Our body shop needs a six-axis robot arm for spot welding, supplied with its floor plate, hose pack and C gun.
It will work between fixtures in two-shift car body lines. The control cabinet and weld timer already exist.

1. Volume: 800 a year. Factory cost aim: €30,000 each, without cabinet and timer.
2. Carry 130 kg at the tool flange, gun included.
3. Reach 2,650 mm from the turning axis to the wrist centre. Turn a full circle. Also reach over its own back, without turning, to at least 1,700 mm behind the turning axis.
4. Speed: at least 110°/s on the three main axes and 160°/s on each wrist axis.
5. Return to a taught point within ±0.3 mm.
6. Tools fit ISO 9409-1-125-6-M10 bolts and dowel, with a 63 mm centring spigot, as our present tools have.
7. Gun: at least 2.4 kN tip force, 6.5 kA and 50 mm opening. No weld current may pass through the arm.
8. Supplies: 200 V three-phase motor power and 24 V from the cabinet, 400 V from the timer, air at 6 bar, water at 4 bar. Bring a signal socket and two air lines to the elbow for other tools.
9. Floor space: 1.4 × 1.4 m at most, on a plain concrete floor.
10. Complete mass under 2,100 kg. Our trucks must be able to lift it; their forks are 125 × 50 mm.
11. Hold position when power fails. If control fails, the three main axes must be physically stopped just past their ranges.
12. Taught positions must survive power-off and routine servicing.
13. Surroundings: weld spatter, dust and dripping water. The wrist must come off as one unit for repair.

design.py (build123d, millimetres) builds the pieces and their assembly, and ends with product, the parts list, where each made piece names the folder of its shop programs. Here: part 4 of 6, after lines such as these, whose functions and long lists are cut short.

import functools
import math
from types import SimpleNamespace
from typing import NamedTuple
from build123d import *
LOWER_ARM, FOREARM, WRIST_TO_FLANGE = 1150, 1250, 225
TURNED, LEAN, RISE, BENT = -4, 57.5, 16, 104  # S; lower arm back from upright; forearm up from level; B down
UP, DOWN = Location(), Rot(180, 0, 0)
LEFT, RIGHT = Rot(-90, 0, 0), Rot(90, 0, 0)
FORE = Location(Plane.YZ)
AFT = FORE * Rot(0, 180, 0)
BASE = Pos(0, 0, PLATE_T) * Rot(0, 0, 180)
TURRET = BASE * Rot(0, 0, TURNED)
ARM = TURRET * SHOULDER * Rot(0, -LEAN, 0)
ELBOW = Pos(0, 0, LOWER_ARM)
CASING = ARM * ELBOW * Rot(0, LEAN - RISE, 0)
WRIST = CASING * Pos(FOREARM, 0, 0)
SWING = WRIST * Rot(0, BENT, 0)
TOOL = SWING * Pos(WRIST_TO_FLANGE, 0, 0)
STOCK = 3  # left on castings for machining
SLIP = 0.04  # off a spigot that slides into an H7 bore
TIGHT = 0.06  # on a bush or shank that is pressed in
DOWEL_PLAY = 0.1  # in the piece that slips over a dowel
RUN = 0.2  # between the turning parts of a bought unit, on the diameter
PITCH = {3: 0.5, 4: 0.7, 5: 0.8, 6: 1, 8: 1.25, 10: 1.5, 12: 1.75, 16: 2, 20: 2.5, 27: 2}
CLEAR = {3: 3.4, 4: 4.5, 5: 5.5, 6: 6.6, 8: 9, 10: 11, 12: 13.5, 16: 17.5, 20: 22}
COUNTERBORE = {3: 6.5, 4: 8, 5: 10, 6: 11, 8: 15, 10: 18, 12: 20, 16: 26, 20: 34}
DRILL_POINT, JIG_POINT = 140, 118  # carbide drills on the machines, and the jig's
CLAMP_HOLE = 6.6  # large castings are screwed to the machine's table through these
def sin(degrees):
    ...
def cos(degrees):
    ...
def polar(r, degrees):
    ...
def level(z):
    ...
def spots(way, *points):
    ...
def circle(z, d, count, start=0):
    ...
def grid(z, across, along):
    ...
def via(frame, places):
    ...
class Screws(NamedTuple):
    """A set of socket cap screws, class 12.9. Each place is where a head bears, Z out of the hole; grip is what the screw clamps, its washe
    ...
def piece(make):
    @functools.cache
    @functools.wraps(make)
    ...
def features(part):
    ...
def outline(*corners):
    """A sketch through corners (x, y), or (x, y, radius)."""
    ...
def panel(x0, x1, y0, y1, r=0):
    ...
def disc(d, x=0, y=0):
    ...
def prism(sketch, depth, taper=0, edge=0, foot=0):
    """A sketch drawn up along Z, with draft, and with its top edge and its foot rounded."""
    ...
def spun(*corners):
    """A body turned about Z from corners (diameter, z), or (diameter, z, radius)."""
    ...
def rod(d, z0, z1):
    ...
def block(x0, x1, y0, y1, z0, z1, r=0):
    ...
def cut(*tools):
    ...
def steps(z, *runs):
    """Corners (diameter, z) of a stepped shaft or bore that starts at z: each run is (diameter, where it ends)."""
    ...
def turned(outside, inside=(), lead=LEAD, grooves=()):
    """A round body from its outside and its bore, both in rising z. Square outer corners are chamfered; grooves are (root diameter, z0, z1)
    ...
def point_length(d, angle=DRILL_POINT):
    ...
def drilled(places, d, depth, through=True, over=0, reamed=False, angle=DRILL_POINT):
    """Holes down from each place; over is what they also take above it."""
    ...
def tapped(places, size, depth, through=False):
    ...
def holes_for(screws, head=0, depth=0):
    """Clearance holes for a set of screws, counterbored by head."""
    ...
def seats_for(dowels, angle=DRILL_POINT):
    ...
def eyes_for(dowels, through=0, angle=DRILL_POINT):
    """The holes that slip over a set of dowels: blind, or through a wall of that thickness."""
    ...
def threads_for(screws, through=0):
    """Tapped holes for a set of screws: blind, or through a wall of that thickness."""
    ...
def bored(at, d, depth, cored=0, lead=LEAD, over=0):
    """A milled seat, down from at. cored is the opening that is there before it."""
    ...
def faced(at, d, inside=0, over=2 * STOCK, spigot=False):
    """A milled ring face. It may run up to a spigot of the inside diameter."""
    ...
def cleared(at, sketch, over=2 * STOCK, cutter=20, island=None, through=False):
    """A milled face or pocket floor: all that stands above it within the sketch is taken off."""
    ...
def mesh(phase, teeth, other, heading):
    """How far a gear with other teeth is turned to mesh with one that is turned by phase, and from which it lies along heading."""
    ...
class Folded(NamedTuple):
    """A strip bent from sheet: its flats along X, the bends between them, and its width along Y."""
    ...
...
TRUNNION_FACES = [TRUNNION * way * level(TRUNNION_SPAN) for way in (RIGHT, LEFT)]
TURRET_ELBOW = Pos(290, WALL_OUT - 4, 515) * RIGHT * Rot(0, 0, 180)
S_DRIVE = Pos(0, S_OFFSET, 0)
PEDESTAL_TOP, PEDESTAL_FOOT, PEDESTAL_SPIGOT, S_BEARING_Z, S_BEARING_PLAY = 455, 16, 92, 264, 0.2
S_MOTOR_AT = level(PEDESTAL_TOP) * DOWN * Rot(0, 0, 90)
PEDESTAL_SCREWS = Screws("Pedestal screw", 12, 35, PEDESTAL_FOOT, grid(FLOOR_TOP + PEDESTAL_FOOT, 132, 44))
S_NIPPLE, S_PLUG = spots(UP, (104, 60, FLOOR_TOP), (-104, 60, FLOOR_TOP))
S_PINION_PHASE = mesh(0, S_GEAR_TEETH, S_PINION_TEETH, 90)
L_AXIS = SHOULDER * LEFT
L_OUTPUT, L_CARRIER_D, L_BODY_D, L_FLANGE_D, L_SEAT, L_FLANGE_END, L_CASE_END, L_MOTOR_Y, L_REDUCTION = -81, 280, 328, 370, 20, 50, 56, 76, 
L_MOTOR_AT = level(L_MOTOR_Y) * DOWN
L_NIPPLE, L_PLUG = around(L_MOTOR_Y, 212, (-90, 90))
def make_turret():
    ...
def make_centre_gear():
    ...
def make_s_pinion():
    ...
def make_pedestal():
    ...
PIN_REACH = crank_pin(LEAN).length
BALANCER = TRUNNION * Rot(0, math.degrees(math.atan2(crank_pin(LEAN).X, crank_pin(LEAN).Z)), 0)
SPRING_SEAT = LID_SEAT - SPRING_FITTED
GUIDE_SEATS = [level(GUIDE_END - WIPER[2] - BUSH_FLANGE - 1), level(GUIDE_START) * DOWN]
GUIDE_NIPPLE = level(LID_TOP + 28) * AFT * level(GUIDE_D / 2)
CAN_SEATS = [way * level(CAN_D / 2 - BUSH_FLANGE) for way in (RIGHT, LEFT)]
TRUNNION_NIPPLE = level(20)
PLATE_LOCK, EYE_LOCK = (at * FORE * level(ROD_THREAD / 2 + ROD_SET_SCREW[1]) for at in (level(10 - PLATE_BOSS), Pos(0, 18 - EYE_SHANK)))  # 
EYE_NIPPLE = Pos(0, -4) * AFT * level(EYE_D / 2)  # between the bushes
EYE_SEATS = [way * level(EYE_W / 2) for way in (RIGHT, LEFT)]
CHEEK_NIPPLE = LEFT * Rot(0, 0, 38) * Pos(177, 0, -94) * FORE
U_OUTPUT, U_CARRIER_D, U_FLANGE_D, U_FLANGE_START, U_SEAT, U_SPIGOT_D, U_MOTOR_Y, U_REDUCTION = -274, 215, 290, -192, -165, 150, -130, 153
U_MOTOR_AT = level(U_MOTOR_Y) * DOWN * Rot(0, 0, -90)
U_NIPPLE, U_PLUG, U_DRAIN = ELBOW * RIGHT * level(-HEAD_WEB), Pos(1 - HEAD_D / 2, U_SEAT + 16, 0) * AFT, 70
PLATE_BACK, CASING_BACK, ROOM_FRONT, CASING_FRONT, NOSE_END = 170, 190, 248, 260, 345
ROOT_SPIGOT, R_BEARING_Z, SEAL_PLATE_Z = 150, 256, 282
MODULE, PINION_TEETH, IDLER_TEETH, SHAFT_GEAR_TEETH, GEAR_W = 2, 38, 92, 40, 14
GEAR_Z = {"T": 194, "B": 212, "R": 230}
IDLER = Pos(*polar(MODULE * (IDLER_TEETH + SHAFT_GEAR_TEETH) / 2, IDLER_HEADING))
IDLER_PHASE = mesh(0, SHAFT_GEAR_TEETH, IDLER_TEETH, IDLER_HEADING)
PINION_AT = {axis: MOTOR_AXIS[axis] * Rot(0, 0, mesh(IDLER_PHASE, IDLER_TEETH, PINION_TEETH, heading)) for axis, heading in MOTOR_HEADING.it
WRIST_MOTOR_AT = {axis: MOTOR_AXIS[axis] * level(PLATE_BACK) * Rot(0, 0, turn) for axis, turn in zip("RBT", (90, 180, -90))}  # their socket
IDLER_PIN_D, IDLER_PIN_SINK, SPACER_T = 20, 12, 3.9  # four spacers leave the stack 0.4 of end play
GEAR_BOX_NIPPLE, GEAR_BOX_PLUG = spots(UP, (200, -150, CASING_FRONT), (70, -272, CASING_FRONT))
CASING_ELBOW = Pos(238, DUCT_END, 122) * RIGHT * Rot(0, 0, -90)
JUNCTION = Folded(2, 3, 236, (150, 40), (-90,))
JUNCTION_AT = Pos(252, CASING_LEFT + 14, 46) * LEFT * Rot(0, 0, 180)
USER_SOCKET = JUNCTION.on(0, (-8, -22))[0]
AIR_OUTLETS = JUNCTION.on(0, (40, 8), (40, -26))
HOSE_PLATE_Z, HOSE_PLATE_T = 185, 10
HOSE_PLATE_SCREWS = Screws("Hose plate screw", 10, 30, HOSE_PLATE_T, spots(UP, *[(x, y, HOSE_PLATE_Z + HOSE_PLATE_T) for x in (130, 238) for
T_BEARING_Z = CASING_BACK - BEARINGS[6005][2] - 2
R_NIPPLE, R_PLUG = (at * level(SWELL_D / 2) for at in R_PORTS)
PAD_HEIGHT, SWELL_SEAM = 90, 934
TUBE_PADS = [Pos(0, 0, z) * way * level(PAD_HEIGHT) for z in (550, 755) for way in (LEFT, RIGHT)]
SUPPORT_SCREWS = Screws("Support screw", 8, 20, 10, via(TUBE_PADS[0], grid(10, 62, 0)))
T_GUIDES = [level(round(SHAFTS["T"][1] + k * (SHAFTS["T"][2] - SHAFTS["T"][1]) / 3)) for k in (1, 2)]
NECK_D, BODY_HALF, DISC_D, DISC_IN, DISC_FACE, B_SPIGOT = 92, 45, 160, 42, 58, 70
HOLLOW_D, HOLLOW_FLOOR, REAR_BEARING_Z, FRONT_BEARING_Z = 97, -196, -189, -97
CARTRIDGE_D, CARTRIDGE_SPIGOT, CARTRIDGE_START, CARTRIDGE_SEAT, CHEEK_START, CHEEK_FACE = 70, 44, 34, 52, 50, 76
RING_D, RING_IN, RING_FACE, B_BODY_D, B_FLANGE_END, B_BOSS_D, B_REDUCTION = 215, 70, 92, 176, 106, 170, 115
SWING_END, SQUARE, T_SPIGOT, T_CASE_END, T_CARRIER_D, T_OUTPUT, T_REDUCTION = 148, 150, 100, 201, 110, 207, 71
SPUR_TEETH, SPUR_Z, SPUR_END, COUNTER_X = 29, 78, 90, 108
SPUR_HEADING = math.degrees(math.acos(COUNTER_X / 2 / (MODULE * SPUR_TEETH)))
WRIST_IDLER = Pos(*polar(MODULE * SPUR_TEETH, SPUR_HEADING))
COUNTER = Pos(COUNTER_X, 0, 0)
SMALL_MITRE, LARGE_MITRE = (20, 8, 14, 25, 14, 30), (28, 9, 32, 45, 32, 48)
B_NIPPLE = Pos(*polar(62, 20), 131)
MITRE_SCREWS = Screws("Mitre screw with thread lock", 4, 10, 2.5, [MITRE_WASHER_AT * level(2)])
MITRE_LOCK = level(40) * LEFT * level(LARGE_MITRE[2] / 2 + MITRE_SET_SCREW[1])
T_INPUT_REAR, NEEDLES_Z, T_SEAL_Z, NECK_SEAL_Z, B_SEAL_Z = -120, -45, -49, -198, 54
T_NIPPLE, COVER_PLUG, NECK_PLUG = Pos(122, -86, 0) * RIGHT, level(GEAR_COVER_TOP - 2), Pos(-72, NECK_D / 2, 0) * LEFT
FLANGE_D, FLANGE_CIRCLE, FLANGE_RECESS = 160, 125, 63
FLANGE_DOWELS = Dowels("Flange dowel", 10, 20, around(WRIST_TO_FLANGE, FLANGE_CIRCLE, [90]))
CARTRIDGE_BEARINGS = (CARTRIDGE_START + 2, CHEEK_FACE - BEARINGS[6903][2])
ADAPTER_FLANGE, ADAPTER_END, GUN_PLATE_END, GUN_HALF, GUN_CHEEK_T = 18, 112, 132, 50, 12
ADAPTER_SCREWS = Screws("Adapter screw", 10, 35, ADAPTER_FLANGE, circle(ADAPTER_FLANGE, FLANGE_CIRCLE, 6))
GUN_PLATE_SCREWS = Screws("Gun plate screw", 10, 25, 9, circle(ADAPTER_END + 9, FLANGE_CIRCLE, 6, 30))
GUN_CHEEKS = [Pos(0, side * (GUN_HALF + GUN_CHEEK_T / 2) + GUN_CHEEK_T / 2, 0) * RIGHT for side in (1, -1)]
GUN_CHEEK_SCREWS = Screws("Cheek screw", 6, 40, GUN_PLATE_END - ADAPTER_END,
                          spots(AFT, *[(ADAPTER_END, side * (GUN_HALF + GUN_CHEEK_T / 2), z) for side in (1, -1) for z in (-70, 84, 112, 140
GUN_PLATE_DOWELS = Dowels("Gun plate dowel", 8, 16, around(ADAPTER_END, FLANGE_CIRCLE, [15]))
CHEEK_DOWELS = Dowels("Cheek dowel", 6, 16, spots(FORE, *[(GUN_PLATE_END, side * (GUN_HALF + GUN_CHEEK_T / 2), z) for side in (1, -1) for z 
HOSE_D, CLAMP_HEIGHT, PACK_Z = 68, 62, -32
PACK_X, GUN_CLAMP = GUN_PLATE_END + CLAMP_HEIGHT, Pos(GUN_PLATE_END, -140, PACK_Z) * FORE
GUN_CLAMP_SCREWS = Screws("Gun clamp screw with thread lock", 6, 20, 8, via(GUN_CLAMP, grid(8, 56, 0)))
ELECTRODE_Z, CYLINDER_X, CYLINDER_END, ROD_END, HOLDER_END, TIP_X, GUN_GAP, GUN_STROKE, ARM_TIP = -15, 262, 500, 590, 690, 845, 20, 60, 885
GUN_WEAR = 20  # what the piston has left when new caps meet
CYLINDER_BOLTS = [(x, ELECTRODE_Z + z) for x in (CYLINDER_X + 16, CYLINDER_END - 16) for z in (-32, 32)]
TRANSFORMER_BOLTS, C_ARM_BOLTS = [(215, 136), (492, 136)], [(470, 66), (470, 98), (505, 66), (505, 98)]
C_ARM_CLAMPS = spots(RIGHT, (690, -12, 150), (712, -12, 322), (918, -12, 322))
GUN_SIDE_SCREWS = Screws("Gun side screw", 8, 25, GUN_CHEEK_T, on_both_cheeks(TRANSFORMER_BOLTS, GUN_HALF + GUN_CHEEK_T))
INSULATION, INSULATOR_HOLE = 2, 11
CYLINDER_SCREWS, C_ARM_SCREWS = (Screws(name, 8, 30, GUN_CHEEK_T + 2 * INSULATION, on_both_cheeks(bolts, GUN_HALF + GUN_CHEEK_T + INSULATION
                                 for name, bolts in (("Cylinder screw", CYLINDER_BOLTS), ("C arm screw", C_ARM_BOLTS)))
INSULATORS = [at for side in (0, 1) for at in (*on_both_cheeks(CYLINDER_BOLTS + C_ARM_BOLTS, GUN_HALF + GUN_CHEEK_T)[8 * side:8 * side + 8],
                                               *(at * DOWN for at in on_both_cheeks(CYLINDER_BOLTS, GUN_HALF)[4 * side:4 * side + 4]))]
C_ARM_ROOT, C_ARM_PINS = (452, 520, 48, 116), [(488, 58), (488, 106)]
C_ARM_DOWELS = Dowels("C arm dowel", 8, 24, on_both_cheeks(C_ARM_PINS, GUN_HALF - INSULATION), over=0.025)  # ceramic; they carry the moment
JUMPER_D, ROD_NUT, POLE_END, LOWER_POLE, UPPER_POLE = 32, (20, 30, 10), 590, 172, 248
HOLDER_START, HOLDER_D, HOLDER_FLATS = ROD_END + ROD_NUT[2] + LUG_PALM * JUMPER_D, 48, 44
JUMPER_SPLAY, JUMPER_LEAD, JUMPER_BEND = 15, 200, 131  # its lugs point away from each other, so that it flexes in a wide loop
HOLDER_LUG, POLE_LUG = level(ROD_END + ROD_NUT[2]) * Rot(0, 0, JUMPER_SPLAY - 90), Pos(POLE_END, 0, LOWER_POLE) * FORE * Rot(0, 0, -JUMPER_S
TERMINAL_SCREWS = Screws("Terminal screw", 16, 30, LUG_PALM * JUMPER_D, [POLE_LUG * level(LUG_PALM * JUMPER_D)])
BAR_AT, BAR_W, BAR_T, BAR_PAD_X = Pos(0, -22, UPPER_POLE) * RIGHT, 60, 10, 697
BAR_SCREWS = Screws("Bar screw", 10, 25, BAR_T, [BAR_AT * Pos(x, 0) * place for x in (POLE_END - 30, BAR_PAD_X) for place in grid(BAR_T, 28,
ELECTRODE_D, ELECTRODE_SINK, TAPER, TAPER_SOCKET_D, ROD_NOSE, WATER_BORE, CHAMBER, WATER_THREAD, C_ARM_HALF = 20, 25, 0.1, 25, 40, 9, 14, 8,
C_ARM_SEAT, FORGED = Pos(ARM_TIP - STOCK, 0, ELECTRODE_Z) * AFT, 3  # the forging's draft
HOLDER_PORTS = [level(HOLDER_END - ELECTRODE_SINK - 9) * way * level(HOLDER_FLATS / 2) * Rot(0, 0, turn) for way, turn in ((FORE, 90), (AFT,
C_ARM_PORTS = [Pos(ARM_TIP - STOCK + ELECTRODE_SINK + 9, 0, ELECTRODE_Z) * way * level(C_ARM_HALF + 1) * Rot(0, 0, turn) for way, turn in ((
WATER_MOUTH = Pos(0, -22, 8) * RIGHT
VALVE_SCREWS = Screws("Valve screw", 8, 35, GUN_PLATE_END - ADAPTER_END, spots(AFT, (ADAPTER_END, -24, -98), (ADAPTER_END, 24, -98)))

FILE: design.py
@piece
def make_gun_adapter():
    foot = ADAPTER_END - 18
    with BuildPart() as adapter:
        turned(steps(-6, (FLANGE_RECESS - SLIP, 0), (FLANGE_D, ADAPTER_END), (FLANGE_RECESS - SLIP, ADAPTER_END + 6)), steps(-6, (40, ADAPTER_END + 6)), 1,
               [(84, ADAPTER_FLANGE, foot)])
        drilled([place * level(-ADAPTER_FLANGE) * DOWN for place in ADAPTER_SCREWS.places], CLEAR[10], ADAPTER_FLANGE)
        eyes_for(FLANGE_DOWELS.via(level(-WRIST_TO_FLANGE)))
        seats_for(GUN_PLATE_DOWELS)
        drilled(circle(ADAPTER_END, FLANGE_CIRCLE, 6), COUNTERBORE[10], 18)  # the adapter screws pass here
        threads_for(GUN_PLATE_SCREWS, 18)
    return adapter.part


@piece
def make_gun_plate():
    with BuildPart() as plate:
        ear = [(-82, PACK_Z + 30, 12), (-180, PACK_Z + 24, 8), (-180, PACK_Z - 24, 8), (-82, PACK_Z - 30, 12)]
        blank(outline((-82, -112, 8), (82, -112, 8), (82, 152, 8), (-82, 152, 8), *ear), ADAPTER_END, GUN_PLATE_END)
        bored(level(ADAPTER_END) * DOWN, FLANGE_RECESS, GUN_PLATE_END - ADAPTER_END)
        holes_for(GUN_PLATE_SCREWS, 11)
        holes_for(GUN_CHEEK_SCREWS.within(FORE))
        holes_for(VALVE_SCREWS.within(FORE))
        eyes_for(GUN_PLATE_DOWELS, GUN_PLATE_END - ADAPTER_END)
        seats_for(CHEEK_DOWELS.within(FORE))
        threads_for(GUN_CLAMP_SCREWS.within(FORE), GUN_PLATE_END - ADAPTER_END)
    return plate.part


@piece
def make_gun_cheek():
    frame = outline((GUN_PLATE_END, -80), (296, -80, 6), (296, 30, 14), (330, 42, 14), (440, 42, 14), (468, 30, 10), (468, -62, 6), (520, -62, 6), (520, 150, 6),
                    (GUN_PLATE_END, 150))
    windows = [outline((162, 40, 6), (162, 112, 6), (236, 112, 6), (236, 62, 10), (204, 40, 10)), outline((256, 112, 6), (346, 112, 4), (256, 70, 4)),
               outline((316, 66, 4), (400, 112, 6), (448, 112, 6), (448, 66, 6)), disc(44, PACK_X, PACK_Z)]
    with BuildPart() as cheek:
        blank(frame, 0, GUN_CHEEK_T, windows)
        drilled(spots(UP, *[(x, z, GUN_CHEEK_T) for x, z in TRANSFORMER_BOLTS]), CLEAR[8], GUN_CHEEK_T)
        drilled(spots(UP, *[(x, z, GUN_CHEEK_T) for x, z in CYLINDER_BOLTS + C_ARM_BOLTS]), INSULATOR_HOLE, GUN_CHEEK_T)
        drilled(spots(UP, *[(x, z, GUN_CHEEK_T) for x, z in C_ARM_PINS]), C_ARM_DOWELS.d + DOWEL_PLAY, GUN_CHEEK_T, reamed=True)
        threads_for(GUN_CHEEK_SCREWS.only(0, 4).within(GUN_CHEEKS[0]))
        eyes_for(CHEEK_DOWELS.only(0, 2).within(GUN_CHEEKS[0]))
    return cheek.part


@piece
def make_insulating_plate():
    with BuildPart() as plate:
        blank(panel(*C_ARM_ROOT, 3), 0, INSULATION)
        drilled(spots(UP, *[(x, z, INSULATION) for x, z in C_ARM_BOLTS + C_ARM_PINS]), 8.5, INSULATION)
    return plate.part


@piece
def make_bus_bar():
    with BuildPart() as bar:
        blank(panel(POLE_END - 60, BAR_PAD_X + 30, -BAR_W / 2, BAR_W / 2, 6), 0, BAR_T)
        holes_for(BAR_SCREWS.within(BAR_AT))
    return bar.part


@piece
def make_gun_cylinder():
    with BuildPart() as cylinder:
        axis = Pos(0, 0, ELECTRODE_Z) * FORE
        for x in (CYLINDER_X, CYLINDER_END - 32):
            add(axis * level(x) * prism(panel(INSULATION - GUN_HALF, GUN_HALF - INSULATION, -54, 54, 5), 32))
        add(axis * level(CYLINDER_X) * prism(panel(-46, 46, -51, 51, 14), CYLINDER_END - CYLINDER_X))
        add(axis * rod(50, CYLINDER_END, CYLINDER_END + 18))
        cut(axis * rod(80 + RUN, CYLINDER_END - 70 - GUN_STROKE - 20, CYLINDER_END - 70 + GUN_GAP + GUN_WEAR), axis * rod(25 + RUN, CYLINDER_END - 70, CYLINDER_END + 18))
        threads_for(CYLINDER_SCREWS)
    return cylinder.part


@piece
def make_insulator():
    with BuildPart() as washer:
        turned(steps(0.5 - GUN_CHEEK_T / 2, (INSULATOR_HOLE - 0.2, 0), (16, INSULATION)), steps(0.5 - GUN_CHEEK_T / 2, (8.4, INSULATION)), 0.3)
    return washer.part


@piece
def make_gun_piston():
    with BuildPart() as piston:
        turned(steps(CYLINDER_END - 70 - 40, (80, CYLINDER_END - 70), (25, ROD_END), (20, ROD_END + ROD_NOSE)))
    return piston.part


def taper_bore(mouth):
    """The corners of an electrode's seat, from its floor up."""
    return [(ELECTRODE_D - TAPER * ELECTRODE_SINK, mouth - ELECTRODE_SINK), (ELECTRODE_D, mouth)]


@piece
def make_electrode_holder():
    with BuildPart() as holder:
        turned(steps(HOLDER_START, (HOLDER_D, HOLDER_END - 14), (34, HOLDER_END)), taper_bore(HOLDER_END), 1)
        drilled([level(HOLDER_END - ELECTRODE_SINK)], WATER_BORE, CHAMBER, False, angle=JIG_POINT)
        tapped([level(HOLDER_START) * DOWN], ROD_NUT[0], ROD_END + ROD_NOSE + 4 - HOLDER_START)
        for port in HOLDER_PORTS:
            cleared(port, panel(-12, 12, -22, 22, 7), HOLDER_D - HOLDER_FLATS, 12)  # for the elbow's sealing ring, and for a spanner
        tapped(HOLDER_PORTS, WATER_THREAD, HOLDER_FLATS / 2, True)
    return holder.part


@piece
def make_taper_socket():
    heel = -ELECTRODE_SINK - point_length(TAPER_SOCKET_D - WATER_BORE - 2, JIG_POINT)
    with BuildPart() as socket:
        turned([(WATER_BORE + 2, heel), (TAPER_SOCKET_D + TIGHT, -ELECTRODE_SINK), (TAPER_SOCKET_D + TIGHT, STOCK)],
               [*steps(heel, (WATER_BORE, STOCK - ELECTRODE_SINK)), *taper_bore(STOCK)], 0.3)
    return socket.part


@piece
def make_electrode(length, baffle):
    """A shank with its cap and baffle; the tip is at z = 0. It stands 0.5 off the floor of its seat."""
    (small, floor), (large, mouth) = taper_bore(ELECTRODE_SINK - length)
    with BuildPart() as electrode:
        add(spun((0, 0), (6, 0), (16, -6, 3), (16, -10), (large + TIGHT, -13), (large + TIGHT, mouth), (small + TIGHT + 0.5 * TAPER, floor + 0.5), (WATER_BORE, floor + 0.5),
                 (WATER_BORE, -8), (0, -8)))
        add(block(-WATER_BORE / 2 - 0.5, WATER_BORE / 2 + 0.5, -0.4, 0.4, floor + 0.5, -13))
        add(block(0.1 - WATER_BORE / 2, WATER_BORE / 2 - 0.1, -0.4, 0.4, floor - baffle, floor + 0.5))
    return electrode.part


@piece
def make_water_elbow():
    with BuildPart() as elbow:
        add([rod(WATER_THREAD, -8, 0), block(-8, 8, -8, 8, 0, 16, 1), WATER_MOUTH * rod(14, -16, 0)])
        cut(rod(5, -8, 11), WATER_MOUTH * spun((0, -22), *steps(-22, (5, -12), (10, 0)), (0, 0)))
    return elbow.part


@functools.cache
def c_arm_forging():
    bow = outline((500, 52), (716, 52, 24), (738, 284, 22), (ARM_TIP - STOCK, 284, 22), (ARM_TIP - STOCK, ELECTRODE_Z - 22, 4), (ARM_TIP + 46, ELECTRODE_Z - 22, 6),
                  (958, 362, 34), (678, 362, 34), (640, 124, 30), (500, 112))
    recess = outline((672, 130, 8), (696, 342, 16), (936, 342, 16), (918, 150, 4), (904, 150, 4), (904, 304, 26), (722, 304, 26), (702, 130, 8))
    x0, x1, z0, z1 = C_ARM_ROOT
    with BuildPart(mode=Mode.PRIVATE) as forging:
        half = RIGHT * prism(bow, C_ARM_HALF, FORGED) - Pos(0, -12, 0) * RIGHT * prism(recess, 8, -FORGED)
        half += RIGHT * prism(panel(x0 - 2, x1 + 2, z0 - 2, z1 + 2, 8), GUN_HALF, FORGED)
        half += C_ARM_PORTS[1] * level(2) * spun((0, 0), (22, 0), (23, -5), (0, -5))
        add([half, mirror(half, Plane.XZ, mode=Mode.PRIVATE)])
        add(BAR_AT * Pos(BAR_PAD_X, 0, -11) * prism(panel(-29, 29, -29, 29, 6), 13, FORGED))
    return forging.part


@piece
def make_c_arm():
    x0, x1, z0, z1 = C_ARM_ROOT
    with BuildPart() as arm:
        add(c_arm_forging())
        for way in (LEFT, RIGHT):
            cleared(Pos((x0 + x1) / 2, 0, (z0 + z1) / 2) * way * level(GUN_HALF - INSULATION), panel(-42, 42, -42, 42, 11), STOCK)
        threads_for(C_ARM_SCREWS)
        seats_for(C_ARM_DOWELS)
        cleared(BAR_AT * Pos(BAR_PAD_X, 0), panel(-36, 36, -36, 36, 11), STOCK)
        threads_for(BAR_SCREWS.only(2, 4))
        drilled(C_ARM_CLAMPS, CLAMP_HOLE, 24)
        for port in C_ARM_PORTS:
            faced(port, 26, 0, STOCK)
        tapped(C_ARM_PORTS, WATER_THREAD, C_ARM_HALF + 1, True)
        drilled([C_ARM_SEAT], TAPER_SOCKET_D, ELECTRODE_SINK, False, reamed=True, angle=JIG_POINT)
        drilled([C_ARM_SEAT], WATER_BORE, ELECTRODE_SINK + CHAMBER, False, angle=JIG_POINT)
    return arm.part


@piece
def make_transformer_coil():
    with BuildPart() as coil:
        add(level(0) * FORE * level(240) * prism(panel(-64, 64, 152, 276, 6), 230))
    return coil.part


@piece
def make_transformer_frame():
    with BuildPart() as frame:
        for x0, x1 in ((192, 240), (470, 514)):
            add(block(x0, x1, -66, 66, 151, 278, 3))
            add(block(x0 + 4, x1 - 4, -GUN_HALF, GUN_HALF, 122, 154))
        add(block(238, 472, -40, 40, 138, 152))
        add([block(512, POLE_END, -30, 30, LOWER_POLE - 26, LOWER_POLE + 26, 1), BAR_AT * block(512, POLE_END, -28, 28, -44, 0, 1)])  # insulated from the frame
        threads_for(GUN_SIDE_SCREWS)
        threads_for(TERMINAL_SCREWS)
        threads_for(BAR_SCREWS.only(0, 2))
    return frame.part


@piece
def make_transformer_box():
    with BuildPart() as box:
        add(block(136, 192, -60, 60, 158, 274, 4))
        add(Pos(0, 0, 232) * FORE * spun((0, 52), (44, 52, 3), (44, 84), (56, 84), (56, 138), (0, 138)))
        add(block(146, 226, -40, 40, 279, 352, 5))
        add(block(150, 188, -20, 20, 270, 284))
    return box.part


@piece
def make_gun_valve():
    with BuildPart() as valve:
        add(block(GUN_PLATE_END, GUN_PLATE_END + 36, -40, 40, -150, -84, 3))
        add(Pos(0, 20, -134) * FORE * spun((0, 160), (20, 160), (20, 236), (30, 236), (30, 262), (22, 262), (22, 318), (34, 318), (34, 352), (0, 352)))
        add([Pos(x, 20, -134) * LEFT * rod(d, 0, 34) for x, d in ((150, 26), (249, 22), (335, 26))])
        threads_for(VALVE_SCREWS)
    return valve.part


# ---------------------------------------------------------------- supports of the hose pack, in the casing's frame
CLAMP_TURNS = (50, -45)
HOSE_PLATE = ((176, -368, 10), (324, -368, 10), (324, 40, 10), (270, 176, 10), (96, 176, 10), (96, -140, 10), (176, -166, 10))
RAIL_D, RAIL_X, RAIL_Y = 28, 308, (-430, 156)
POST = Folded(6, 6, 112, (26, 116, 64, 116, 26), (68, -68, -68, 68))
POST_SPAN = (POST.leg(4) * Pos(POST.flats[4], 0, 0)).position.X
POST_AT = Pos(234, -250 - POST_SPAN / 2, HOSE_PLATE_Z + HOSE_PLATE_T) * Rot(0, 0, 90)
POST_SCREWS = Screws("Post screw with thread lock", 8, 16, POST.thickness, [place for leg in (0, 4) for place in POST.on(leg, (0, -40), (0, 40))])
SUPPORT_FOOT = FORE * TUBE_PADS[0]
SOCKET_D, SOCKET_LENGTH_TUBE, SUPPORT_D, SUPPORT_WALL, SUPPORT_BEND = 38, 150, 28, 3, 90
SUPPORT_RUNS, SUPPORT_TURNS = (150, 140, 105, 170), (20, 42, 28)
SUPPORT_AT = Pos(550, 0, PAD_HEIGHT + 10)


def support_corners():
    """The centre line of the bent support, from its foot: (x, z) of each corner and of the end."""
    corners, heading = [(0, 0)], 0
    for run, before, after in zip(SUPPORT_RUNS, (0, *SUPPORT_TURNS), (*SUPPORT_TURNS, 0)):
        heading += before
        length = run + SUPPORT_BEND * sum(math.tan(math.radians(turn / 2)) for turn in (before, after))
        corners.append((corners[-1][0] + length * sin(heading), corners[-1][1] + length * cos(heading)))
    return corners


SADDLE_AT = SUPPORT_AT * Pos(support_corners()[-1][0] - 50, 0, support_corners()[-1][1] + SUPPORT_D / 2) * Rot(0, 0, CLAMP_TURNS[1])
CLAMPS = [POST_AT * POST.on(2, (0, 0))[0] * Rot(0, 0, CLAMP_TURNS[0] - 90), SADDLE_AT * level(10)]
CLAMP_SCREWS = Screws("Clamp screw with thread lock", 6, 14, 8, [at * place for at in CLAMPS for place in grid(8, 56, 0)])


@piece
def make_hose_plate():
    with BuildPart() as plate:
        blank(outline(*HOSE_PLATE), HOSE_PLATE_Z, HOSE_PLATE_Z + HOSE_PLATE_T)
        holes_for(HOSE_PLATE_SCREWS)
        threads_for(POST_SCREWS.via(POST_AT), HOSE_PLATE_T)
    return plate.part


def tube(d, thickness, length):
    turned(steps(0, (d, length)), steps(0, (d - 2 * thickness, length)), 0)


@piece
def make_hose_rail():
    with BuildPart() as rail:
        tube(RAIL_D, SUPPORT_WALL, RAIL_Y[1] - RAIL_Y[0])
    return rail.part


@piece
def make_support_socket():
    with BuildPart() as socket:
        tube(SOCKET_D, (SOCKET_D - SUPPORT_D) / 2, SOCKET_LENGTH_TUBE)
    return socket.part


@piece
def make_hose_post():
    with BuildPart() as post:
        folded(POST)
        holes_for(POST_SCREWS)
        threads_for(CLAMP_SCREWS.only(0, 2).within(POST_AT), POST.thickness)
    return post.part


@piece
def make_support_foot():
    with BuildPart() as foot:
        blank(panel(-42, 42, -24, 24, 8), 0, SUPPORT_SCREWS.grip)
        holes_for(SUPPORT_SCREWS.within(TUBE_PADS[0]))
    return foot.part


@piece
def make_support_tube():
    with BuildPart() as tube:
        with BuildLine(Plane.XZ):
            FilletPolyline(*support_corners(), radius=SUPPORT_BEND)
        with BuildSketch():
            Circle(SUPPORT_D / 2)
            Circle(SUPPORT_D / 2 - SUPPORT_WALL, mode=Mode.SUBTRACT)
        sweep()
    return tube.part


@piece
def make_saddle():
    with BuildPart() as saddle:
        blank(panel(-42, 42, -24, 24, 8), 0, 10)
        threads_for(CLAMP_SCREWS.only(2, 4).within(SADDLE_AT), 10)
    return saddle.part


@piece
def make_tube_plug():
    bore = SUPPORT_D - 2 * SUPPORT_WALL
    with BuildPart() as plug:
        add(spun((bore - 6, -14), (bore - 1, -14), (bore + 0.6, -12), (bore + 0.6, 0), (SUPPORT_D, 0), (SUPPORT_D, 3, 2), (0, 3), (0, 0), (bore - 6, 0)))
    return plug.part


@piece
def make_hose_clamp(d, height):
    with BuildPart() as clamp:
        add(prism(panel(-36, 36, -22, 22, 6), 8))
        add(block(-14, 14, -20, 20, 4, height - d / 2 - 3))
        add(level(height) * FORE * spun((d + 14, -16), (d + 26, -16, 3), (d + 26, 16, 3), (d + 14, 16), (d + 4, 4), (d + 4, -4)))
        drilled(grid(8, 56, 0), CLEAR[6], 8)
    return clamp.part


# ---------------------------------------------------------------- where things stand in the robot
CONNECTORS = BASE * PANEL
S_SHAFT = TURRET * S_DRIVE * Rot(0, 0, S_PINION_PHASE)
L_DRIVE, CAN = TURRET * L_AXIS, TURRET * BALANCER
EYE = CAN * level(PIN_REACH)
HEAD_AXIS, U_DRIVE, GEAR_BOX = ARM * ELBOW * LEFT, CASING * LEFT, CASING * FORE
NECK, NOSE, FACE = WRIST * FORE, SWING * FORE, TOOL * FORE
GUN_AXIS = TOOL * Pos(0, 0, ELECTRODE_Z) * FORE
BRACKETS = [BASE, BASE * Rot(0, 0, 180)]

MOTOR_SEATS = {"S": TURRET * S_DRIVE * S_MOTOR_AT, "L": L_DRIVE * L_MOTOR_AT, "U": U_DRIVE * U_MOTOR_AT, **{axis: GEAR_BOX * at for axis, at in WRIST_MOTOR_AT.items()}}
ROTOR_SEATS = {"S": S_SHAFT * level(PEDESTAL_TOP) * DOWN, "L": L_DRIVE * level(L_MOTOR_Y) * DOWN, "U": U_DRIVE * level(U_MOTOR_Y) * DOWN,
               **{axis: GEAR_BOX * at * level(PLATE_BACK) for axis, at in PINION_AT.items()}}
MOTORS = {"S": S_MOTOR, "L": ARM_MOTOR, "U": ARM_MOTOR, "R": WRIST_MOTOR, "B": WRIST_MOTOR, "T": WRIST_MOTOR}
PLUG_TURN = {"S": (-90, -90), "L": (-90, -90), "U": (90, 90), "R": (180, 135), "B": (180, 0), "T": (180, -135)}
PLUGS = {axis: [MOTOR_SEATS[axis] * socket * Rot(0, 0, turn) for socket, turn in zip(MOTORS[axis].sockets, PLUG_TURN[axis])] for axis in MOTORS}
IDLERS = [GEAR_BOX * IDLER * level(GEAR_Z[axis]) * Rot(0, 0, IDLER_PHASE) for axis in "RBT"]

CROSS_PHASE = 180 / SMALL_MITRE[0]
SPUR_IDLER_PHASE = mesh(CROSS_PHASE - BENT, SPUR_TEETH, SPUR_TEETH, SPUR_HEADING)
COUNTER_PHASE = mesh(SPUR_IDLER_PHASE, SPUR_TEETH, SPUR_TEETH, -SPUR_HEADING)
CARTRIDGES = [WRIST * LEFT, SWING * LEFT * COUNTER]
CROSS_SHAFTS = [at * Rot(0, 0, phase) for at, phase in zip(CARTRIDGES, (CROSS_PHASE, COUNTER_PHASE))]
STUB = SWING * LEFT * WRIST_IDLER
B_INPUT = WRIST * RIGHT * Rot(0, 0, 180 / LARGE_MITRE[0])
T_INPUT = NOSE * level(COUNTER_X) * Rot(0, 0, CROSS_PHASE - COUNTER_PHASE)

BEARING_SEATS = {
    6010: [S_SHAFT * level(S_BEARING_Z)],
    6912: [GEAR_BOX * level(R_BEARING_Z + k * BEARINGS[6912][2]) for k in range(2)],
    6808: [GEAR_BOX * level(GEAR_Z["R"])],
    6005: [GEAR_BOX * level(T_BEARING_Z)],
    6204: IDLERS,
    6909: [NECK * level(REAR_BEARING_Z)],
    6007: [NECK * level(FRONT_BEARING_Z)],
    6703: via(GEAR_BOX, T_GUIDES),
    61903: [NECK * level(T_INPUT_REAR)],
    6903: [at * level(z) for at in CARTRIDGES for z in CARTRIDGE_BEARINGS],
    6814: [SWING * LEFT * level(CHEEK_FACE - BEARINGS[6814][2])],
    6001: [STUB * level(SPUR_Z + 2)],
}
BUSH_SEATS = [*via(CAN, CAN_SEATS), *via(EYE, EYE_SEATS), *via(CAN, GUIDE_SEATS)]
NIPPLES = [L_DRIVE * L_NIPPLE, ARM * U_NIPPLE, SWING * RIGHT * B_NIPPLE, SWING * T_NIPPLE, TURRET * S_NIPPLE, GEAR_BOX * GEAR_BOX_NIPPLE, GEAR_BOX * R_NIPPLE,
           EYE * RIGHT * EYE_NIPPLE, *[TURRET * face * TRUNNION_NIPPLE for face in TRUNNION_FACES], CAN * GUIDE_NIPPLE, ARM * CHEEK_NIPPLE]
GREASE_PLUGS = [at * level(-0.5) for at in (TURRET * S_PLUG, L_DRIVE * L_PLUG, CASING * U_PLUG, GEAR_BOX * GEAR_BOX_PLUG, GEAR_BOX * R_PLUG,
                                            SWING * LEFT * COVER_PLUG, WRIST * NECK_PLUG)]
ROD_LOCKS = [CAN * level(SPRING_SEAT) * DOWN * PLATE_LOCK, EYE * RIGHT * EYE_LOCK]
LARGE_MITRES, SMALL_MITRES = [NECK * DOWN, B_INPUT], [NECK * DOWN, *CROSS_SHAFTS, T_INPUT]
SMALL_RING_FACES = [HEAD_AXIS * level(U_OUTPUT) * DOWN, WRIST * RIGHT * level(DISC_FACE) * DOWN, NOSE * level(SWING_END) * DOWN]
LARGE_RING_FACES = [U_DRIVE * level(U_SEAT), SWING * RIGHT * level(B_FLANGE_END)]
WATER_ELBOWS = [*via(GUN_AXIS, HOLDER_PORTS), *via(TOOL, C_ARM_PORTS)]
JUNCTION_FRAME = CASING * JUNCTION_AT
AIR_FITTINGS = [*via(CONNECTORS, AIR_INLETS), *via(JUNCTION_FRAME, AIR_OUTLETS)]
BEHIND_JUNCTION = level(-JUNCTION.thickness) * DOWN
SUPPORT = CASING * SUPPORT_AT
RAIL = CASING * Pos(RAIL_X, RAIL_Y[0], HOSE_PLATE_Z + HOSE_PLATE_T + RAIL_D / 2) * LEFT
TUBE_ENDS = [RAIL * DOWN, RAIL * level(RAIL_Y[1] - RAIL_Y[0]), SUPPORT * Pos(support_corners()[-1][0], 0, support_corners()[-1][1]) * FORE]
MOVING_ELECTRODE, FIXED_ELECTRODE = TIP_X - HOLDER_END + ELECTRODE_SINK, ARM_TIP - 2 * STOCK + ELECTRODE_SINK - TIP_X - GUN_GAP
S_SEAL, R_SEAL, IDLER_SPACER = (SLEEVE_D, SLEEVE_D + 20, 12), (BEARINGS[6912][0], 75, 8), (IDLER_PIN_D, 27, SPACER_T)
# What each reducer bears for its rated life, N m, and its main bearing's tilting moment; it bears 2.5 times that torque to start and stop
REDUCER_TORQUE = {"S": 4900, "L": 4400, "U": 3700, "R": 780, "B": 1000, "T": 420}
REDUCER_TILT = {"S": 20600, "L": 8800, "U": 7000, "R": 1760, "B": 2900, "T": 1660}


# ---------------------------------------------------------------- helpers of the product's description
BODIES, JOINS = {}, []


def point(at):
    return [round(v, 3) for v in at.position]


def way(at):
    return [round(v, 6) for v in Plane(at).z_dir]


def copies(name, count):
    return [f"{name}-{k + 1}" for k in range(count)]


def route(at, travel):
    """travel is a distance along the Z of at, or several straight moves in its axes, from the place outward."""
    if isinstance(travel, list):
        return {"path": [[round(v, 3) for v in (at * Pos(*move)).position - at.position] for move in travel]}
    return {"from": way(at), "travel": travel}


def fit(at, travel, into=None, by="press", **bodies):
    """A step of the order: the copies are listed by the body that carries them. The first is joined to into."""
    put = []
    for body, names in bodies.items():
        names = [names] if isinstance(names, str) else names
        BODIES.setdefault(body.replace("_", " "), []).extend(names)
        put += names
    if into:
        JOINS.append([put[0], into, by])
    return {"put": put, **route(at, travel)}


def screwed(body, screws, at, first=0, last=None, clear=10, singly=False, beside_=None):
    """One step for each way that the screws of a set come from, or for each screw of a ring that stands round something. Those in a gap come in along the Z of beside_."""
    ways = {}
    for name, place in list(zip(screws.copies, via(at, screws.places)))[first:last]:
        ways.setdefault(name if singly else tuple(round(v, 3) for v in way(place)), (place, []))[1].append(name)
    out = screws.length + clear
    layers = ("washer", "screw") if screws.washer else ("screw",)
    return [fit(*((UP, [Vector(way(place)) * out, Vector(way(beside_)) * 150]) if beside_ else (place, out)), **{body: [name.replace("screw", layer) for name in names]})
            for place, names in ways.values() for layer in layers]


def pinned(body, dowels, at, into):
    return [fit(place, dowels.length, into, **{body: name}) for name, place in zip(dowels.copies, via(at, dowels.places))]


def bearing(number, index, end, travel, inner, outer, by="press"):
    """inner and outer are the body that carries each ring, and the copy that it is fixed on or in, if any."""
    rings = [f"{ring} ring {number}-{index}" for ring in ("Inner", "Outer")]
    JOINS.extend([ring, seat[1], by] for ring, seat in zip(rings, (inner, outer)) if len(seat) > 1)
    return fit(BEARING_SEATS[number][index - 1] * end, travel, **{inner[0]: rings[0], outer[0]: rings[1]})


def built(name, at, travel, *steps_):
    """A group that is built aside, and then comes in along the Z of at."""
    return [{"group": name, "steps": list(steps_)}, {"put": ["@" + name], **route(at, travel)}]


MOTOR_COPY = {"S": ("S motor", 1), "L": ("Arm motor", 1), "U": ("Arm motor", 2), "R": ("Wrist motor", 1), "B": ("Wrist motor", 2), "T": ("Wrist motor", 3)}


def motor_part(axis, part):
    return "{} {part}-{}".format(*MOTOR_COPY[axis], part=part)


def motor(axis, body, travel, at=None):
    return fit(at or MOTOR_SEATS[axis] * DOWN, travel, **{body: [motor_part(axis, part) for part in ("frame", "brake", "encoder")], axis + "_rotor": motor_part(axis, "rotor")})


def nipple(index, body):
    return fit(NIPPLES[index - 1], 20, **{body: f"Grease nipple-{index}"})


def grease_plug(index, body):
    return fit(GREASE_PLUGS[index - 1], 20, **{body: f"Grease plug-{index}"})


def small_mitre(index, body):
    """The gear goes on over its key, and is clamped by a washer and a screw."""
    at = SMALL_MITRES[index - 1] * DOWN
    return [fit(at, 30, **{body: f"Small mitre gear-{index}"}), fit(at, 20, **{body: f"Mitre washer-{index}"}), fit(at, 20, **{body: f"{MITRE_SCREWS.name}-{index}"})]


def large_mitre(index, body):
    """The teeth's thrust keeps the gear on its shoulder; a key turns it, and a set screw locks it."""
    at = LARGE_MITRES[index - 1]
    return [fit(at * DOWN, 50, **{body: f"Large mitre gear-{index}"}), fit(at * MITRE_LOCK, 20, **{body: f"Mitre set screw with thread lock-{index}"})]

def cheek(index, side):
    """A cheek of the gun, with the insulating washers in its outer and its inner face."""
    washers = copies("Insulating washer", len(INSULATORS))[12 * index - 12:12 * index]
    return built(f"cheek {index}", TOOL * side, 40,
                 fit(TOOL * side, 10, tool=f"Gun cheek-{index}"),
                 fit(TOOL * side, 20, tool=washers[:8]),
                 fit(TOOL * side * DOWN, 20, tool=washers[8:]))


def threads(part):
    """The threads of a piece, from its features."""
    listed = []
    for f in features(part):
        if f.kind == "tapped":
            listed.append({"male": False, "d": f.size, "pitch": PITCH[f.size], "from": point(f.at), "to": point(f.at * level(-f.depth))})
        elif f.kind == "threaded":
            listed.append(thread(True, f.size, PITCH[f.size], f.z0, f.z1))
    return listed


def thread(male, d, pitch, z0, z1, at=UP):
    return {"male": male, "d": d, "pitch": pitch, "from": point(at * level(z0)), "to": point(at * level(z1))}


def made(name, material, finish, **more):
    return {name: {"folder": name.lower().replace(" ", "_"), "material": material, "finish": finish, **more}}


def bought(name, what, finish, material, grams, part=None, listed=()):
    tapped_holes = [*(threads(part) if part else ()), *listed]
    return {name: {"bought": what, "finish": finish, "material": material, "grams": grams, **({"threads": tapped_holes} if tapped_holes else {})}}


def reducer(axis, kind, ratio, kilograms, case, carrier, driven, finish="steel"):
    """The unit's mass is shared among its parts by their volumes."""
    what = f"{kind} reducer with main bearing and seals, {REDUCER_TORQUE[axis]} N m, {ratio}:1, tilting moment {REDUCER_TILT[axis]} N m"
    parts = {"case": case, "carrier": carrier, "input": driven}
    volume = sum(part.volume for part in parts.values())
    return {k: v for name, part in parts.items() for k, v in bought(f"{axis} reducer {name}", what, finish if name == "case" else "steel", "steel",
                                                                    round(1000 * kilograms * part.volume / volume), part).items()}


def servo(name, what, sizes, kilograms):
    power, signal = ([thread(True, d, PLUG_SIZES[d][0], 0, SOCKET_LENGTH, at)] for d, at in zip((sizes.socket, ENCODER_SOCKET), sizes.sockets))
    return {**bought(name + " frame", what, BLACK, "steel", round(580 * kilograms)),
            **bought(name + " rotor", what, "steel", "steel", round(250 * kilograms), make_motor_rotor(sizes)),
            **bought(name + " brake", what, BLACK, "steel", round(140 * kilograms), listed=power),
            **bought(name + " encoder", what, BLACK, "aluminium", round(30 * kilograms), listed=signal)}


def plug(name, socket, rating, grams):
    return bought(name, f"keyed angled circular plug M{socket}, {rating}", "#4a4d48 paint", "aluminium", grams,
                  listed=[thread(False, socket, PLUG_SIZES[socket][0], 0, SOCKET_LENGTH + 1)])


def seal(name, sizes, rubber, grams):
    return bought(name, "radial shaft seal DIN 3760, {} x {} x {}, ".format(*sizes) + rubber, "black rubber", "rubber " + rubber, grams)


def hinge(name, on, moves, at, limits=None):
    return {"name": name, "type": "hinge", "on": on, "moves": moves, "at": point(at), "axis": way(at), **({"range": limits} if limits else {})}


def spindle(name, on, at):
    return hinge(name, on, name, at)


def geared(follows, drive, ratio, *between, **more):
    return {"follows": follows, "drive": drive, "ratio": ratio, "between": list(between), **more}


def reduced(follows, axis, ratio):
    return geared(follows, axis, ratio, f"{axis} reducer input-1", f"{axis} reducer {'case' if axis in 'SUB' else 'carrier'}-1", unit=True)


def drive(axis, rated, peak, ratio, speed, **more):
    """The motor's torque reaches the joint with the gearing's efficiency; the amplifier keeps it within what the reducer bears."""
    rated, peak = (round(min(EFFICIENCY * torque * ratio, share * REDUCER_TORQUE[axis])) for torque, share in ((rated, 1), (peak, 2.5)))
    return {"joint": axis, "by": [motor_part(axis, "frame"), motor_part(axis, "rotor")], "rated": rated, "peak": peak, "speed": speed, "brake": True, **more}


def stations(body, frame, *points):
    return [(body, (frame * Pos(*p)).position) for p in points]


def mouth(body, at, lead=30):
    """The last two stations of a cable that ends at at, against its Z."""
    return stations(body, at, (0, 0, lead), (0, 0, 0))


def bent(radius, corners):
    """A way that runs straight from corner to corner, and round each. Its stations have their headings with them."""
    legs = [(b[1] - a[1]).normalized() for a, b in zip(corners, corners[1:])]
    path = [(*corners[0], legs[0])]
    for (body, place), come, go in zip(corners[1:], legs, legs[1:]):
        half = come.get_angle(go) / 2
        back, inward = radius * sin(half) / cos(half), (go - come).normalized() * radius * (1 / cos(half) - 1)
        path += [(body, place - come * back, come), *[(body, place + inward, (come + go).normalized())] * (half > 25), (body, place + go * back, go)]
    path.append((*corners[-1], legs[-1]))
    return [station for station, after in zip(path, path[1:]) if (after[1] - station[1]).length > 3] + path[-1:]


def headings(path):
    legs = [b[1] - a[1] for a, b in zip(path, path[1:])]
    return [station[2] if station[2:] else (a / a.length**2 + b / b.length**2).normalized() for station, a, b in zip(path, legs[:1] + legs, legs + legs[-1:])]


def beside(path, r, angle):
    """A path that keeps its place in a bundle."""
    moved, across = [], Vector(0, 1, 0)
    for (body, place, *_), heading in zip(path, headings(path)):
        across = (across - heading * across.dot(heading)).normalized()
        moved.append((body, place + across * r * cos(angle) + heading.cross(across) * r * sin(angle), heading))
    return moved


def cable(d, finish, path):
    return {"d": d, "finish": finish, "through": [[body, [round(v, 1) for v in place], [round(v, 3) for v in heading]]
                                                  for (body, place, *_), heading in zip(path, headings(path))]}


GREEN_HOSE, RED_HOSE, BLUE_HOSE, AIR_TUBE, PALE_CABLE = "#5c9468 rubber", "#d0485a rubber", "#14707c rubber", "#1d9bb8 plastic", "#c4c7c8 rubber"


def harness():
    """From the base's sockets through the hollow S reducer."""
    ring_z = WAY_ROOF - HARNESS_DROP
    rise = bent(75, stations("base", BASE, (-285, 0, ring_z), (-215, 0, ring_z), (-165, 0, 35), (0, 0, 35)) + stations("turret", TURRET, (0, 0, TURRET_RING_Z + 20)))
    elbows = [bent(ELBOW_BEND, stations(body, at, (0, 0, -24), (0, 0, ELBOW_REACH), (0, -ELBOW_DROP, ELBOW_REACH))[::order_])
              for body, at, order_ in (("turret", TURRET * TURRET_ELBOW, 1), ("casing", CASING * CASING_ELBOW, -1))]
    crossing = stations("turret", TURRET, (28, -30, 425), (112, -128, 478), (205, -195, 494), (272, -258, 506))
    conduit = [elbows[0][-1], *stations("lower arm", ARM, (30, -388, 40), (58, -385, 190), (58, -378, 330), (58, -378, 570), (-50, -385, 715), (-140, -385, 840)),
               *stations("casing", CASING, (-10, -389, -190), (-16, -389, -50), (42, -389, 76)), elbows[1][0]]
    duct = stations("casing", CASING, (235, -215, 122), (223, -135, 120), (208, -60, 117), (172, 10, 114))
    trunk = rise + crossing + elbows[0] + conduit[1:-1] + elbows[1] + duct
    down = stations("casing", CASING, (138, 62, 55), (136, 70, -30))
    # each lead's place (radius, angle) in the bundle, as far as the turret and beyond it; power first
    lanes = {"S": [[(10, 0)], [(16.5, 66)]], "L": [[(11, 238)], [(16.5, 180)]], "U": [[(11, 122), (0, 0)], [(26.5, 36), (17, 36)]],
             **{axis: [[(26.5, angle), (17, angle)] for angle in angles] for axis, angles in (("R", (144, 108)), ("B", (72, 180)), ("T", (0, 252)))}}
    # from there to its plug: how far it runs straight on, and the corners of its own way
    branches = {
        "S": ((92, (112, 110, 375), (118, 335, 375), (158, 335, 618)), (45, (90, 150, 330), (95, 320, 330), (95, 320, 669))),
        "L": ((78, (100, 130, 340), (125, 310, 340), (180, 310, 592)), (45, (80, 150, 312), (120, 364, 312), (135, 364, 638))),
        "U": ((82, (-138, 104, -112)), (70, (-92, 158, -100))),
        "R": ((126, (80, 39, -156)), (70, (8, 28, -100))),
        "B": ((121,), (70, (-135, 70, -100), (-135, 70, -162))),
        "T": ((126, (80, 101, -156)), (70, (8, 112, -100))),
    }

    def bundled(path, near, far=None):
        return beside(path, *near)[:len(rise)] + (beside(path, *far)[len(rise):] if far else [])

    def behind(shell, r=0, angle=0):
        return CONNECTORS * BASE_SOCKETS[shell] * Pos(*polar(r, angle), -SOCKET_BEHIND) * DOWN

    leads = []
    for n, (axis, sizes) in enumerate(MOTORS.items()):
        body, frame = ("turret", TURRET) if axis in "SL" else ("casing", CASING)
        for k, (socket, d, start) in enumerate(((sizes.socket, sizes.lead, behind(40 if n < 3 else 36, 15, 120 * n)), (ENCODER_SOCKET, ENCODER_LEAD, behind("signals", 14, 60 * n)))):
            shared = bundled(trunk + down, *lanes[axis][k])
            (_, place, heading), (run, *corners) = shared[-1], branches[axis][k]
            own = bent(3.2 * d, [(body, place), (body, place + heading * run), *stations(body, frame, *corners), (body, (PLUGS[axis][k] * plug_end(socket)).position)])
            leads.append(cable(d, "black rubber", [("base", start.position, Plane(start).z_dir), *shared, *own[1:]]))
    user = [("grey rubber", 216, behind("signals"), USER_SOCKET * level(-16))]
    user += [("blue plastic", lane, CONNECTORS * inlet * level(-AIR_BEHIND) * DOWN, outlet * level(-AIR_BEHIND)) for lane, inlet, outlet in zip((288, 324), AIR_INLETS, AIR_OUTLETS)]
    for k, (finish, lane, start, end) in enumerate(user):
        leads.append(cable(10, finish, mouth("base", start, 12)[::-1] + bundled(trunk, (26.5, lane), (17, lane)) + stations("casing", CASING, (148, 96, 92 - 11 * k))
                           + mouth("casing", JUNCTION_FRAME * end * DOWN)))
    leads.append(cable(EARTH_WIRE, "#a8c030 rubber", mouth("base", behind(40, 22, 60), 8)[::-1] + mouth("base", BASE * EARTH_AT * lug_end(EARTH_WIRE), 8)))
    for finish, pole in (("red plastic", Pos(-1.25, 0)), ("black plastic", Pos(1.25, 0))):
        battery, fed, feeding = CONNECTORS * BATTERY * level(BATTERY_HEIGHT) * pole, *(BASE * BOARD * Pos(*BOARD_PLUGS[name], 8) * pole for name in ("J1", "J3"))
        leads.append(cable(1.6, finish, mouth("base", battery, 12)[::-1] + mouth("base", fed, 16)))
        leads.append(cable(1.6, finish, mouth("base", feeding, 12)[::-1] + mouth("base", behind("signals", 18, 270) * pole, 12)))
    return [cable(CONDUIT_D, "black plastic", conduit), *leads]


def hose_pack():
    """Welding current, valve signal, air and cooling water, from the floor over the turret and the two supports to the gun.

    Between the turret and the gun only their common sleeve is drawn
    """
    post, top = (CASING * at * level(CLAMP_HEIGHT) * FORE for at in CLAMPS)
    inlet = TOOL * Pos(PACK_X, -GUN_HALF - GUN_CHEEK_T, PACK_Z) * RIGHT
    pack = [*stations("lower arm", ARM, (104, -455, 79), (197, -455, 140), (200, -455, 300), (90, -455, 566)),
            *stations("casing", CASING, (150, -475, -235), (45, -472, -30), (70, -445, 160), (135, -372, 320)), *stations("casing", post, (0, 0, -30), (0, 0, 30)),
            *stations("casing", CASING, (342, -112, 425), (514, -12, 476), (670, 38, 528), (800, 55, 586)), *stations("casing", top, (0, 0, -30), (0, 0, 30)),
            *stations("casing", CASING, (958, -92, 560), (928, -180, 420), (869, -234, 201), (815, -270, -90)),
            *stations("tool", TOOL, (135, -340, -358), (184, -345, -200), (PACK_X, -275, -72)), *stations("tool", inlet, (0, 0, 105), (0, 0, 50), (0, 0, 0))]
    taped = stations("turret", TURRET, (140, 165, 720), (158, 165, 815), (195, 135, 930)) + stations("lower arm", ARM, (275, 80, 260), (305, 10, 385), (275, -200, 470),
            (215, -380, 480), (150, -455, 430))
    coil = stations("turret", TURRET, *[(-88 + (125 - 2 * (k % 7)) * cos(45 * k), 48 + 1.8 * k, 815 + (98 + 3 * (k % 5)) * sin(45 * k)) for k in range(2, 31)])
    over = stations("turret", TURRET, (-10, 180, 760), (-170, 235, 715), (-312, 255, 628), (-365, 255, 440)) + stations("base", BASE, (-385, 235, 270))
    floor = {GREEN_HOSE: ((-420, 420, 215), (-470, 720, 20), (-497, 1043, -24)), BLUE_HOSE: ((-450, 380, 220), (-560, 720, 15), (-657, 1095, -24)),
             RED_HOSE: ((-500, 290, 150), (-660, 370, 20), (-889, 517, -24))}
    hoses = [cable(16, finish, mouth("turret", TURRET * Pos(150, 165, 720) * AFT)[::-1] + beside(over, 14, 120 * k) + stations("base", BASE, *points))
             for k, (finish, points) in enumerate(floor.items())]
    lying = stations("base", BASE, (-330, 270, 170), (-170, 330, 110), (20, 335, 80), (200, 230, 115), (330, 90, 62), (575, 74, 18), (780, 90, -18))
    current = [cable(22, "dark grey rubber", mouth("turret", TURRET * Pos(150, 165, 720) * AFT)[::-1] + beside(over, 32, 90 * k + 30)[:-1] + beside(lying, 12, 180 * k))
               for k in range(2)]
    water, lugs = [at * WATER_MOUTH for at in WATER_ELBOWS], [at * lug_end(JUMPER_D) for at in (TOOL * POLE_LUG, GUN_AXIS * HOLDER_LUG)]
    gun = [
        cable(26, "black rubber", stations("tool", TOOL, (PACK_X, -88, -15), (170, -125, 70), (60, -165, 160), (-38, -115, 215), (-24, -22, 231))
              + mouth("tool", TOOL * Pos(52, 0, 232) * AFT, 15)),
        *[cable(8, AIR_TUBE, mouth("tool", TOOL * Pos(x, 54, -134) * LEFT, 10)[::-1]
                + stations("tool", TOOL, (x + 6, 98, -172), ((x + port) / 2, 50, -218), (port - 4, -18, -185))
                + mouth("tool", TOOL * Pos(port, -28, ELECTRODE_Z - 54) * DOWN)) for x, port in ((249, CYLINDER_X + 16), (335, CYLINDER_END - 16))],
        cable(10, AIR_TUBE, stations("tool", TOOL, (PACK_X, -100, -50), (175, -95, -105)) + mouth("tool", TOOL * Pos(150, -40, -120) * RIGHT, 10)),
        cable(5, "grey rubber", stations("tool", TOOL, (PACK_X, -108, -58), (166, -100, -136)) + mouth("tool", TOOL * Pos(150, -40, -140) * RIGHT, 10)),
        # water: to the transformer, on through the holder and the C arm's tip, and back
        *[cable(10, finish, stations("tool", TOOL, (PACK_X + 18, -95, -15), (x, -125, 80), (x, -125, z - 35)) + mouth("tool", TOOL * Pos(216, -66, z) * RIGHT, 12))
          for finish, x, z in ((BLUE_HOSE, 226, 190), (GREEN_HOSE, 212, 240))],
        cable(10, AIR_TUBE, mouth("tool", TOOL * Pos(514, 55, 262) * FORE, 20)[::-1] + stations("tool", TOOL, (610, 62, 240), (668, 60, 150), (660, 36, 66))
              + mouth("piston", water[0], 14)),
        cable(10, RED_HOSE, mouth("piston", water[1], 14)[::-1] + stations("tool", TOOL, (672, -56, 70), (712, -60, 190), (720, -52, 320), (790, -32, 376),
                (886, -32, 320), (916, -29, 150))
              + mouth("tool", water[3])),
        cable(10, GREEN_HOSE, mouth("tool", water[2])[::-1] + stations("tool", TOOL, (940, 26, 130), (960, 8, 250), (966, 0, 380), (880, 6, 450), (700, 20, 450),
                (540, 36, 370)) + mouth("tool", TOOL * Pos(492, 40, 278), 20)),
        # weld current
        cable(JUMPER_D, "copper", bent(JUMPER_BEND, mouth("tool", lugs[0], JUMPER_LEAD)[::-1] + mouth("piston", lugs[1], JUMPER_LEAD))),
    ]
    return [cable(HOSE_D, "black plastic", pack), cable(70, "black rubber", taped),
            cable(11, PALE_CABLE, stations("turret", TURRET, (190, 150, 800), (60, 120, 930)) + coil + stations("turret", TURRET, (40, 140, 720), (140, 165, 720))),
            *hoses, *current, *gun]


GREY, BLUE_GREY, YELLOW, BLACK, DARK = "#c3c7ca paint", "#66747f paint", "#e6b81e paint", "#1c1d20 paint", "#3d3f46 paint"
# The A356 castings are heat-treated to T6, for which the shop has no step
IRON, DUCTILE, A356, MILD, C45, GEAR_STEEL, SHAFT_STEEL, SHEET, ALLOY = ("cast iron", "ductile iron", "aluminium A356", "mild steel S235", "steel C45",
        "case-hardening steel 16MnCr5", "alloy steel 42CrMo4", "steel DC01",
                                                                         "aluminium 6061-T6")
EFFICIENCY, WRIST_STAGE = 0.85, SHAFT_GEAR_TEETH / PINION_TEETH

if __name__ == "__main__":
    assembly = Compound(children=[
        BASE * make_floor_plate(),  # Floor plate-1
        *[BASE * Pos(sx * PAD_AT[0], sy * PAD_AT[1]) * make_bracket_pad() for sx, sy in CORNERS],  # Bracket pad
        *BASE_DOWELS.at(BASE),  # Base dowel
        BASE * make_base(),  # Base-1
        *ANCHOR_SCREWS.at(BASE),  # Base bolt
        BASE * SLIDER_AT * make_stop_slider(),  # Stop slider-1
        *SLIDER_SCREWS.at(BASE),  # Slider screw with thread lock
        *[at * make_fork_bracket(1) for at in BRACKETS],  # Left fork bracket
        *[at * make_fork_bracket(-1) for at in BRACKETS],  # Right fork bracket
        *BRACKET_SCREWS.at(BASE),  # Bracket screw
        CONNECTORS * make_connector_panel(),  # Connector panel-1
        *PANEL_SCREWS.at(CONNECTORS),  # Panel screw
        CONNECTORS * BASE_SOCKETS[40] * make_base_socket(40),  # Base socket-1
        CONNECTORS * BASE_SOCKETS[36] * make_base_socket(36),  # Wrist socket-1
        CONNECTORS * BASE_SOCKETS["signals"] * make_base_socket("signals"),  # Signal socket-1
        *POWER_SOCKET_SCREWS.at(CONNECTORS),  # Power socket screw
        *SIGNAL_SOCKET_SCREWS.at(CONNECTORS),  # Signal socket screw
        *[BASE * BOARD * at * level(-BOARD_T) * make_standoff() for at in BOARD_SCREWS.places],  # Standoff
        BASE * BOARD * make_battery_board(),  # Battery board-1
        *BOARD_SCREWS.at(BASE * BOARD),  # Board screw
        CONNECTORS * BATTERY * make_battery_pack(),  # Battery pack-1
        *BATTERY_SCREWS.at(CONNECTORS * BATTERY),  # Battery screw
        *[at * make_air_fitting() for at in AIR_FITTINGS],  # Air fitting
        BASE * EARTH_AT * make_lug(EARTH_SCREWS.size, EARTH_WIRE),  # Earth lug-1
        *EARTH_SCREWS.at(BASE),  # Earth screw
        *[frame * at * make_hose_clamp(HARNESS_D, HARNESS_DROP) for frame, at in zip((BASE, TURRET), HARNESS_CLAMPS)],  # Harness clamp
        *[*HARNESS_SCREWS.only(0, 2).at(BASE), *HARNESS_SCREWS.only(2, 4).at(TURRET)],  # Harness screw
        BASE * make_cable_sleeve(),  # Cable sleeve-1
        BASE * level(SLEEVE_RING_Z) * make_o_ring(*SLEEVE_RING),  # Sleeve O-ring-1
        face_ring(TURRET * level(S_CASE_TOP), *S_RING),  # S O-ring-1
        BASE * make_s_carrier(),  # S reducer carrier-1
        TURRET * make_s_case(),  # S reducer case-1
        TURRET * make_s_input(),  # S reducer input-1
        *S_CARRIER_SCREWS.at(BASE),  # S carrier screw
        *S_CARRIER_DOWELS.at(BASE),  # S carrier dowel
        *S_CASE_DOWELS.at(TURRET),  # S case dowel
        TURRET * make_centre_gear(),  # Centre gear-1
        *S_GEAR_SCREWS.at(TURRET),  # Centre gear screw with thread lock
        TURRET * make_turret(),  # Turret-1
        TURRET * level(FLOOR_TOP) * DOWN * make_lip_seal(*S_SEAL),  # S seal-1
        *S_CASE_SCREWS.at(TURRET),  # S case screw
        TURRET * S_DRIVE * make_pedestal(),  # Pedestal-1
        *PEDESTAL_SCREWS.at(TURRET * S_DRIVE),  # Pedestal screw
        S_SHAFT * make_s_pinion(),  # S pinion-1
        MOTOR_SEATS["S"] * make_motor_frame(S_MOTOR),  # S motor frame-1
        MOTOR_SEATS["S"] * make_motor_brake(S_MOTOR),  # S motor brake-1
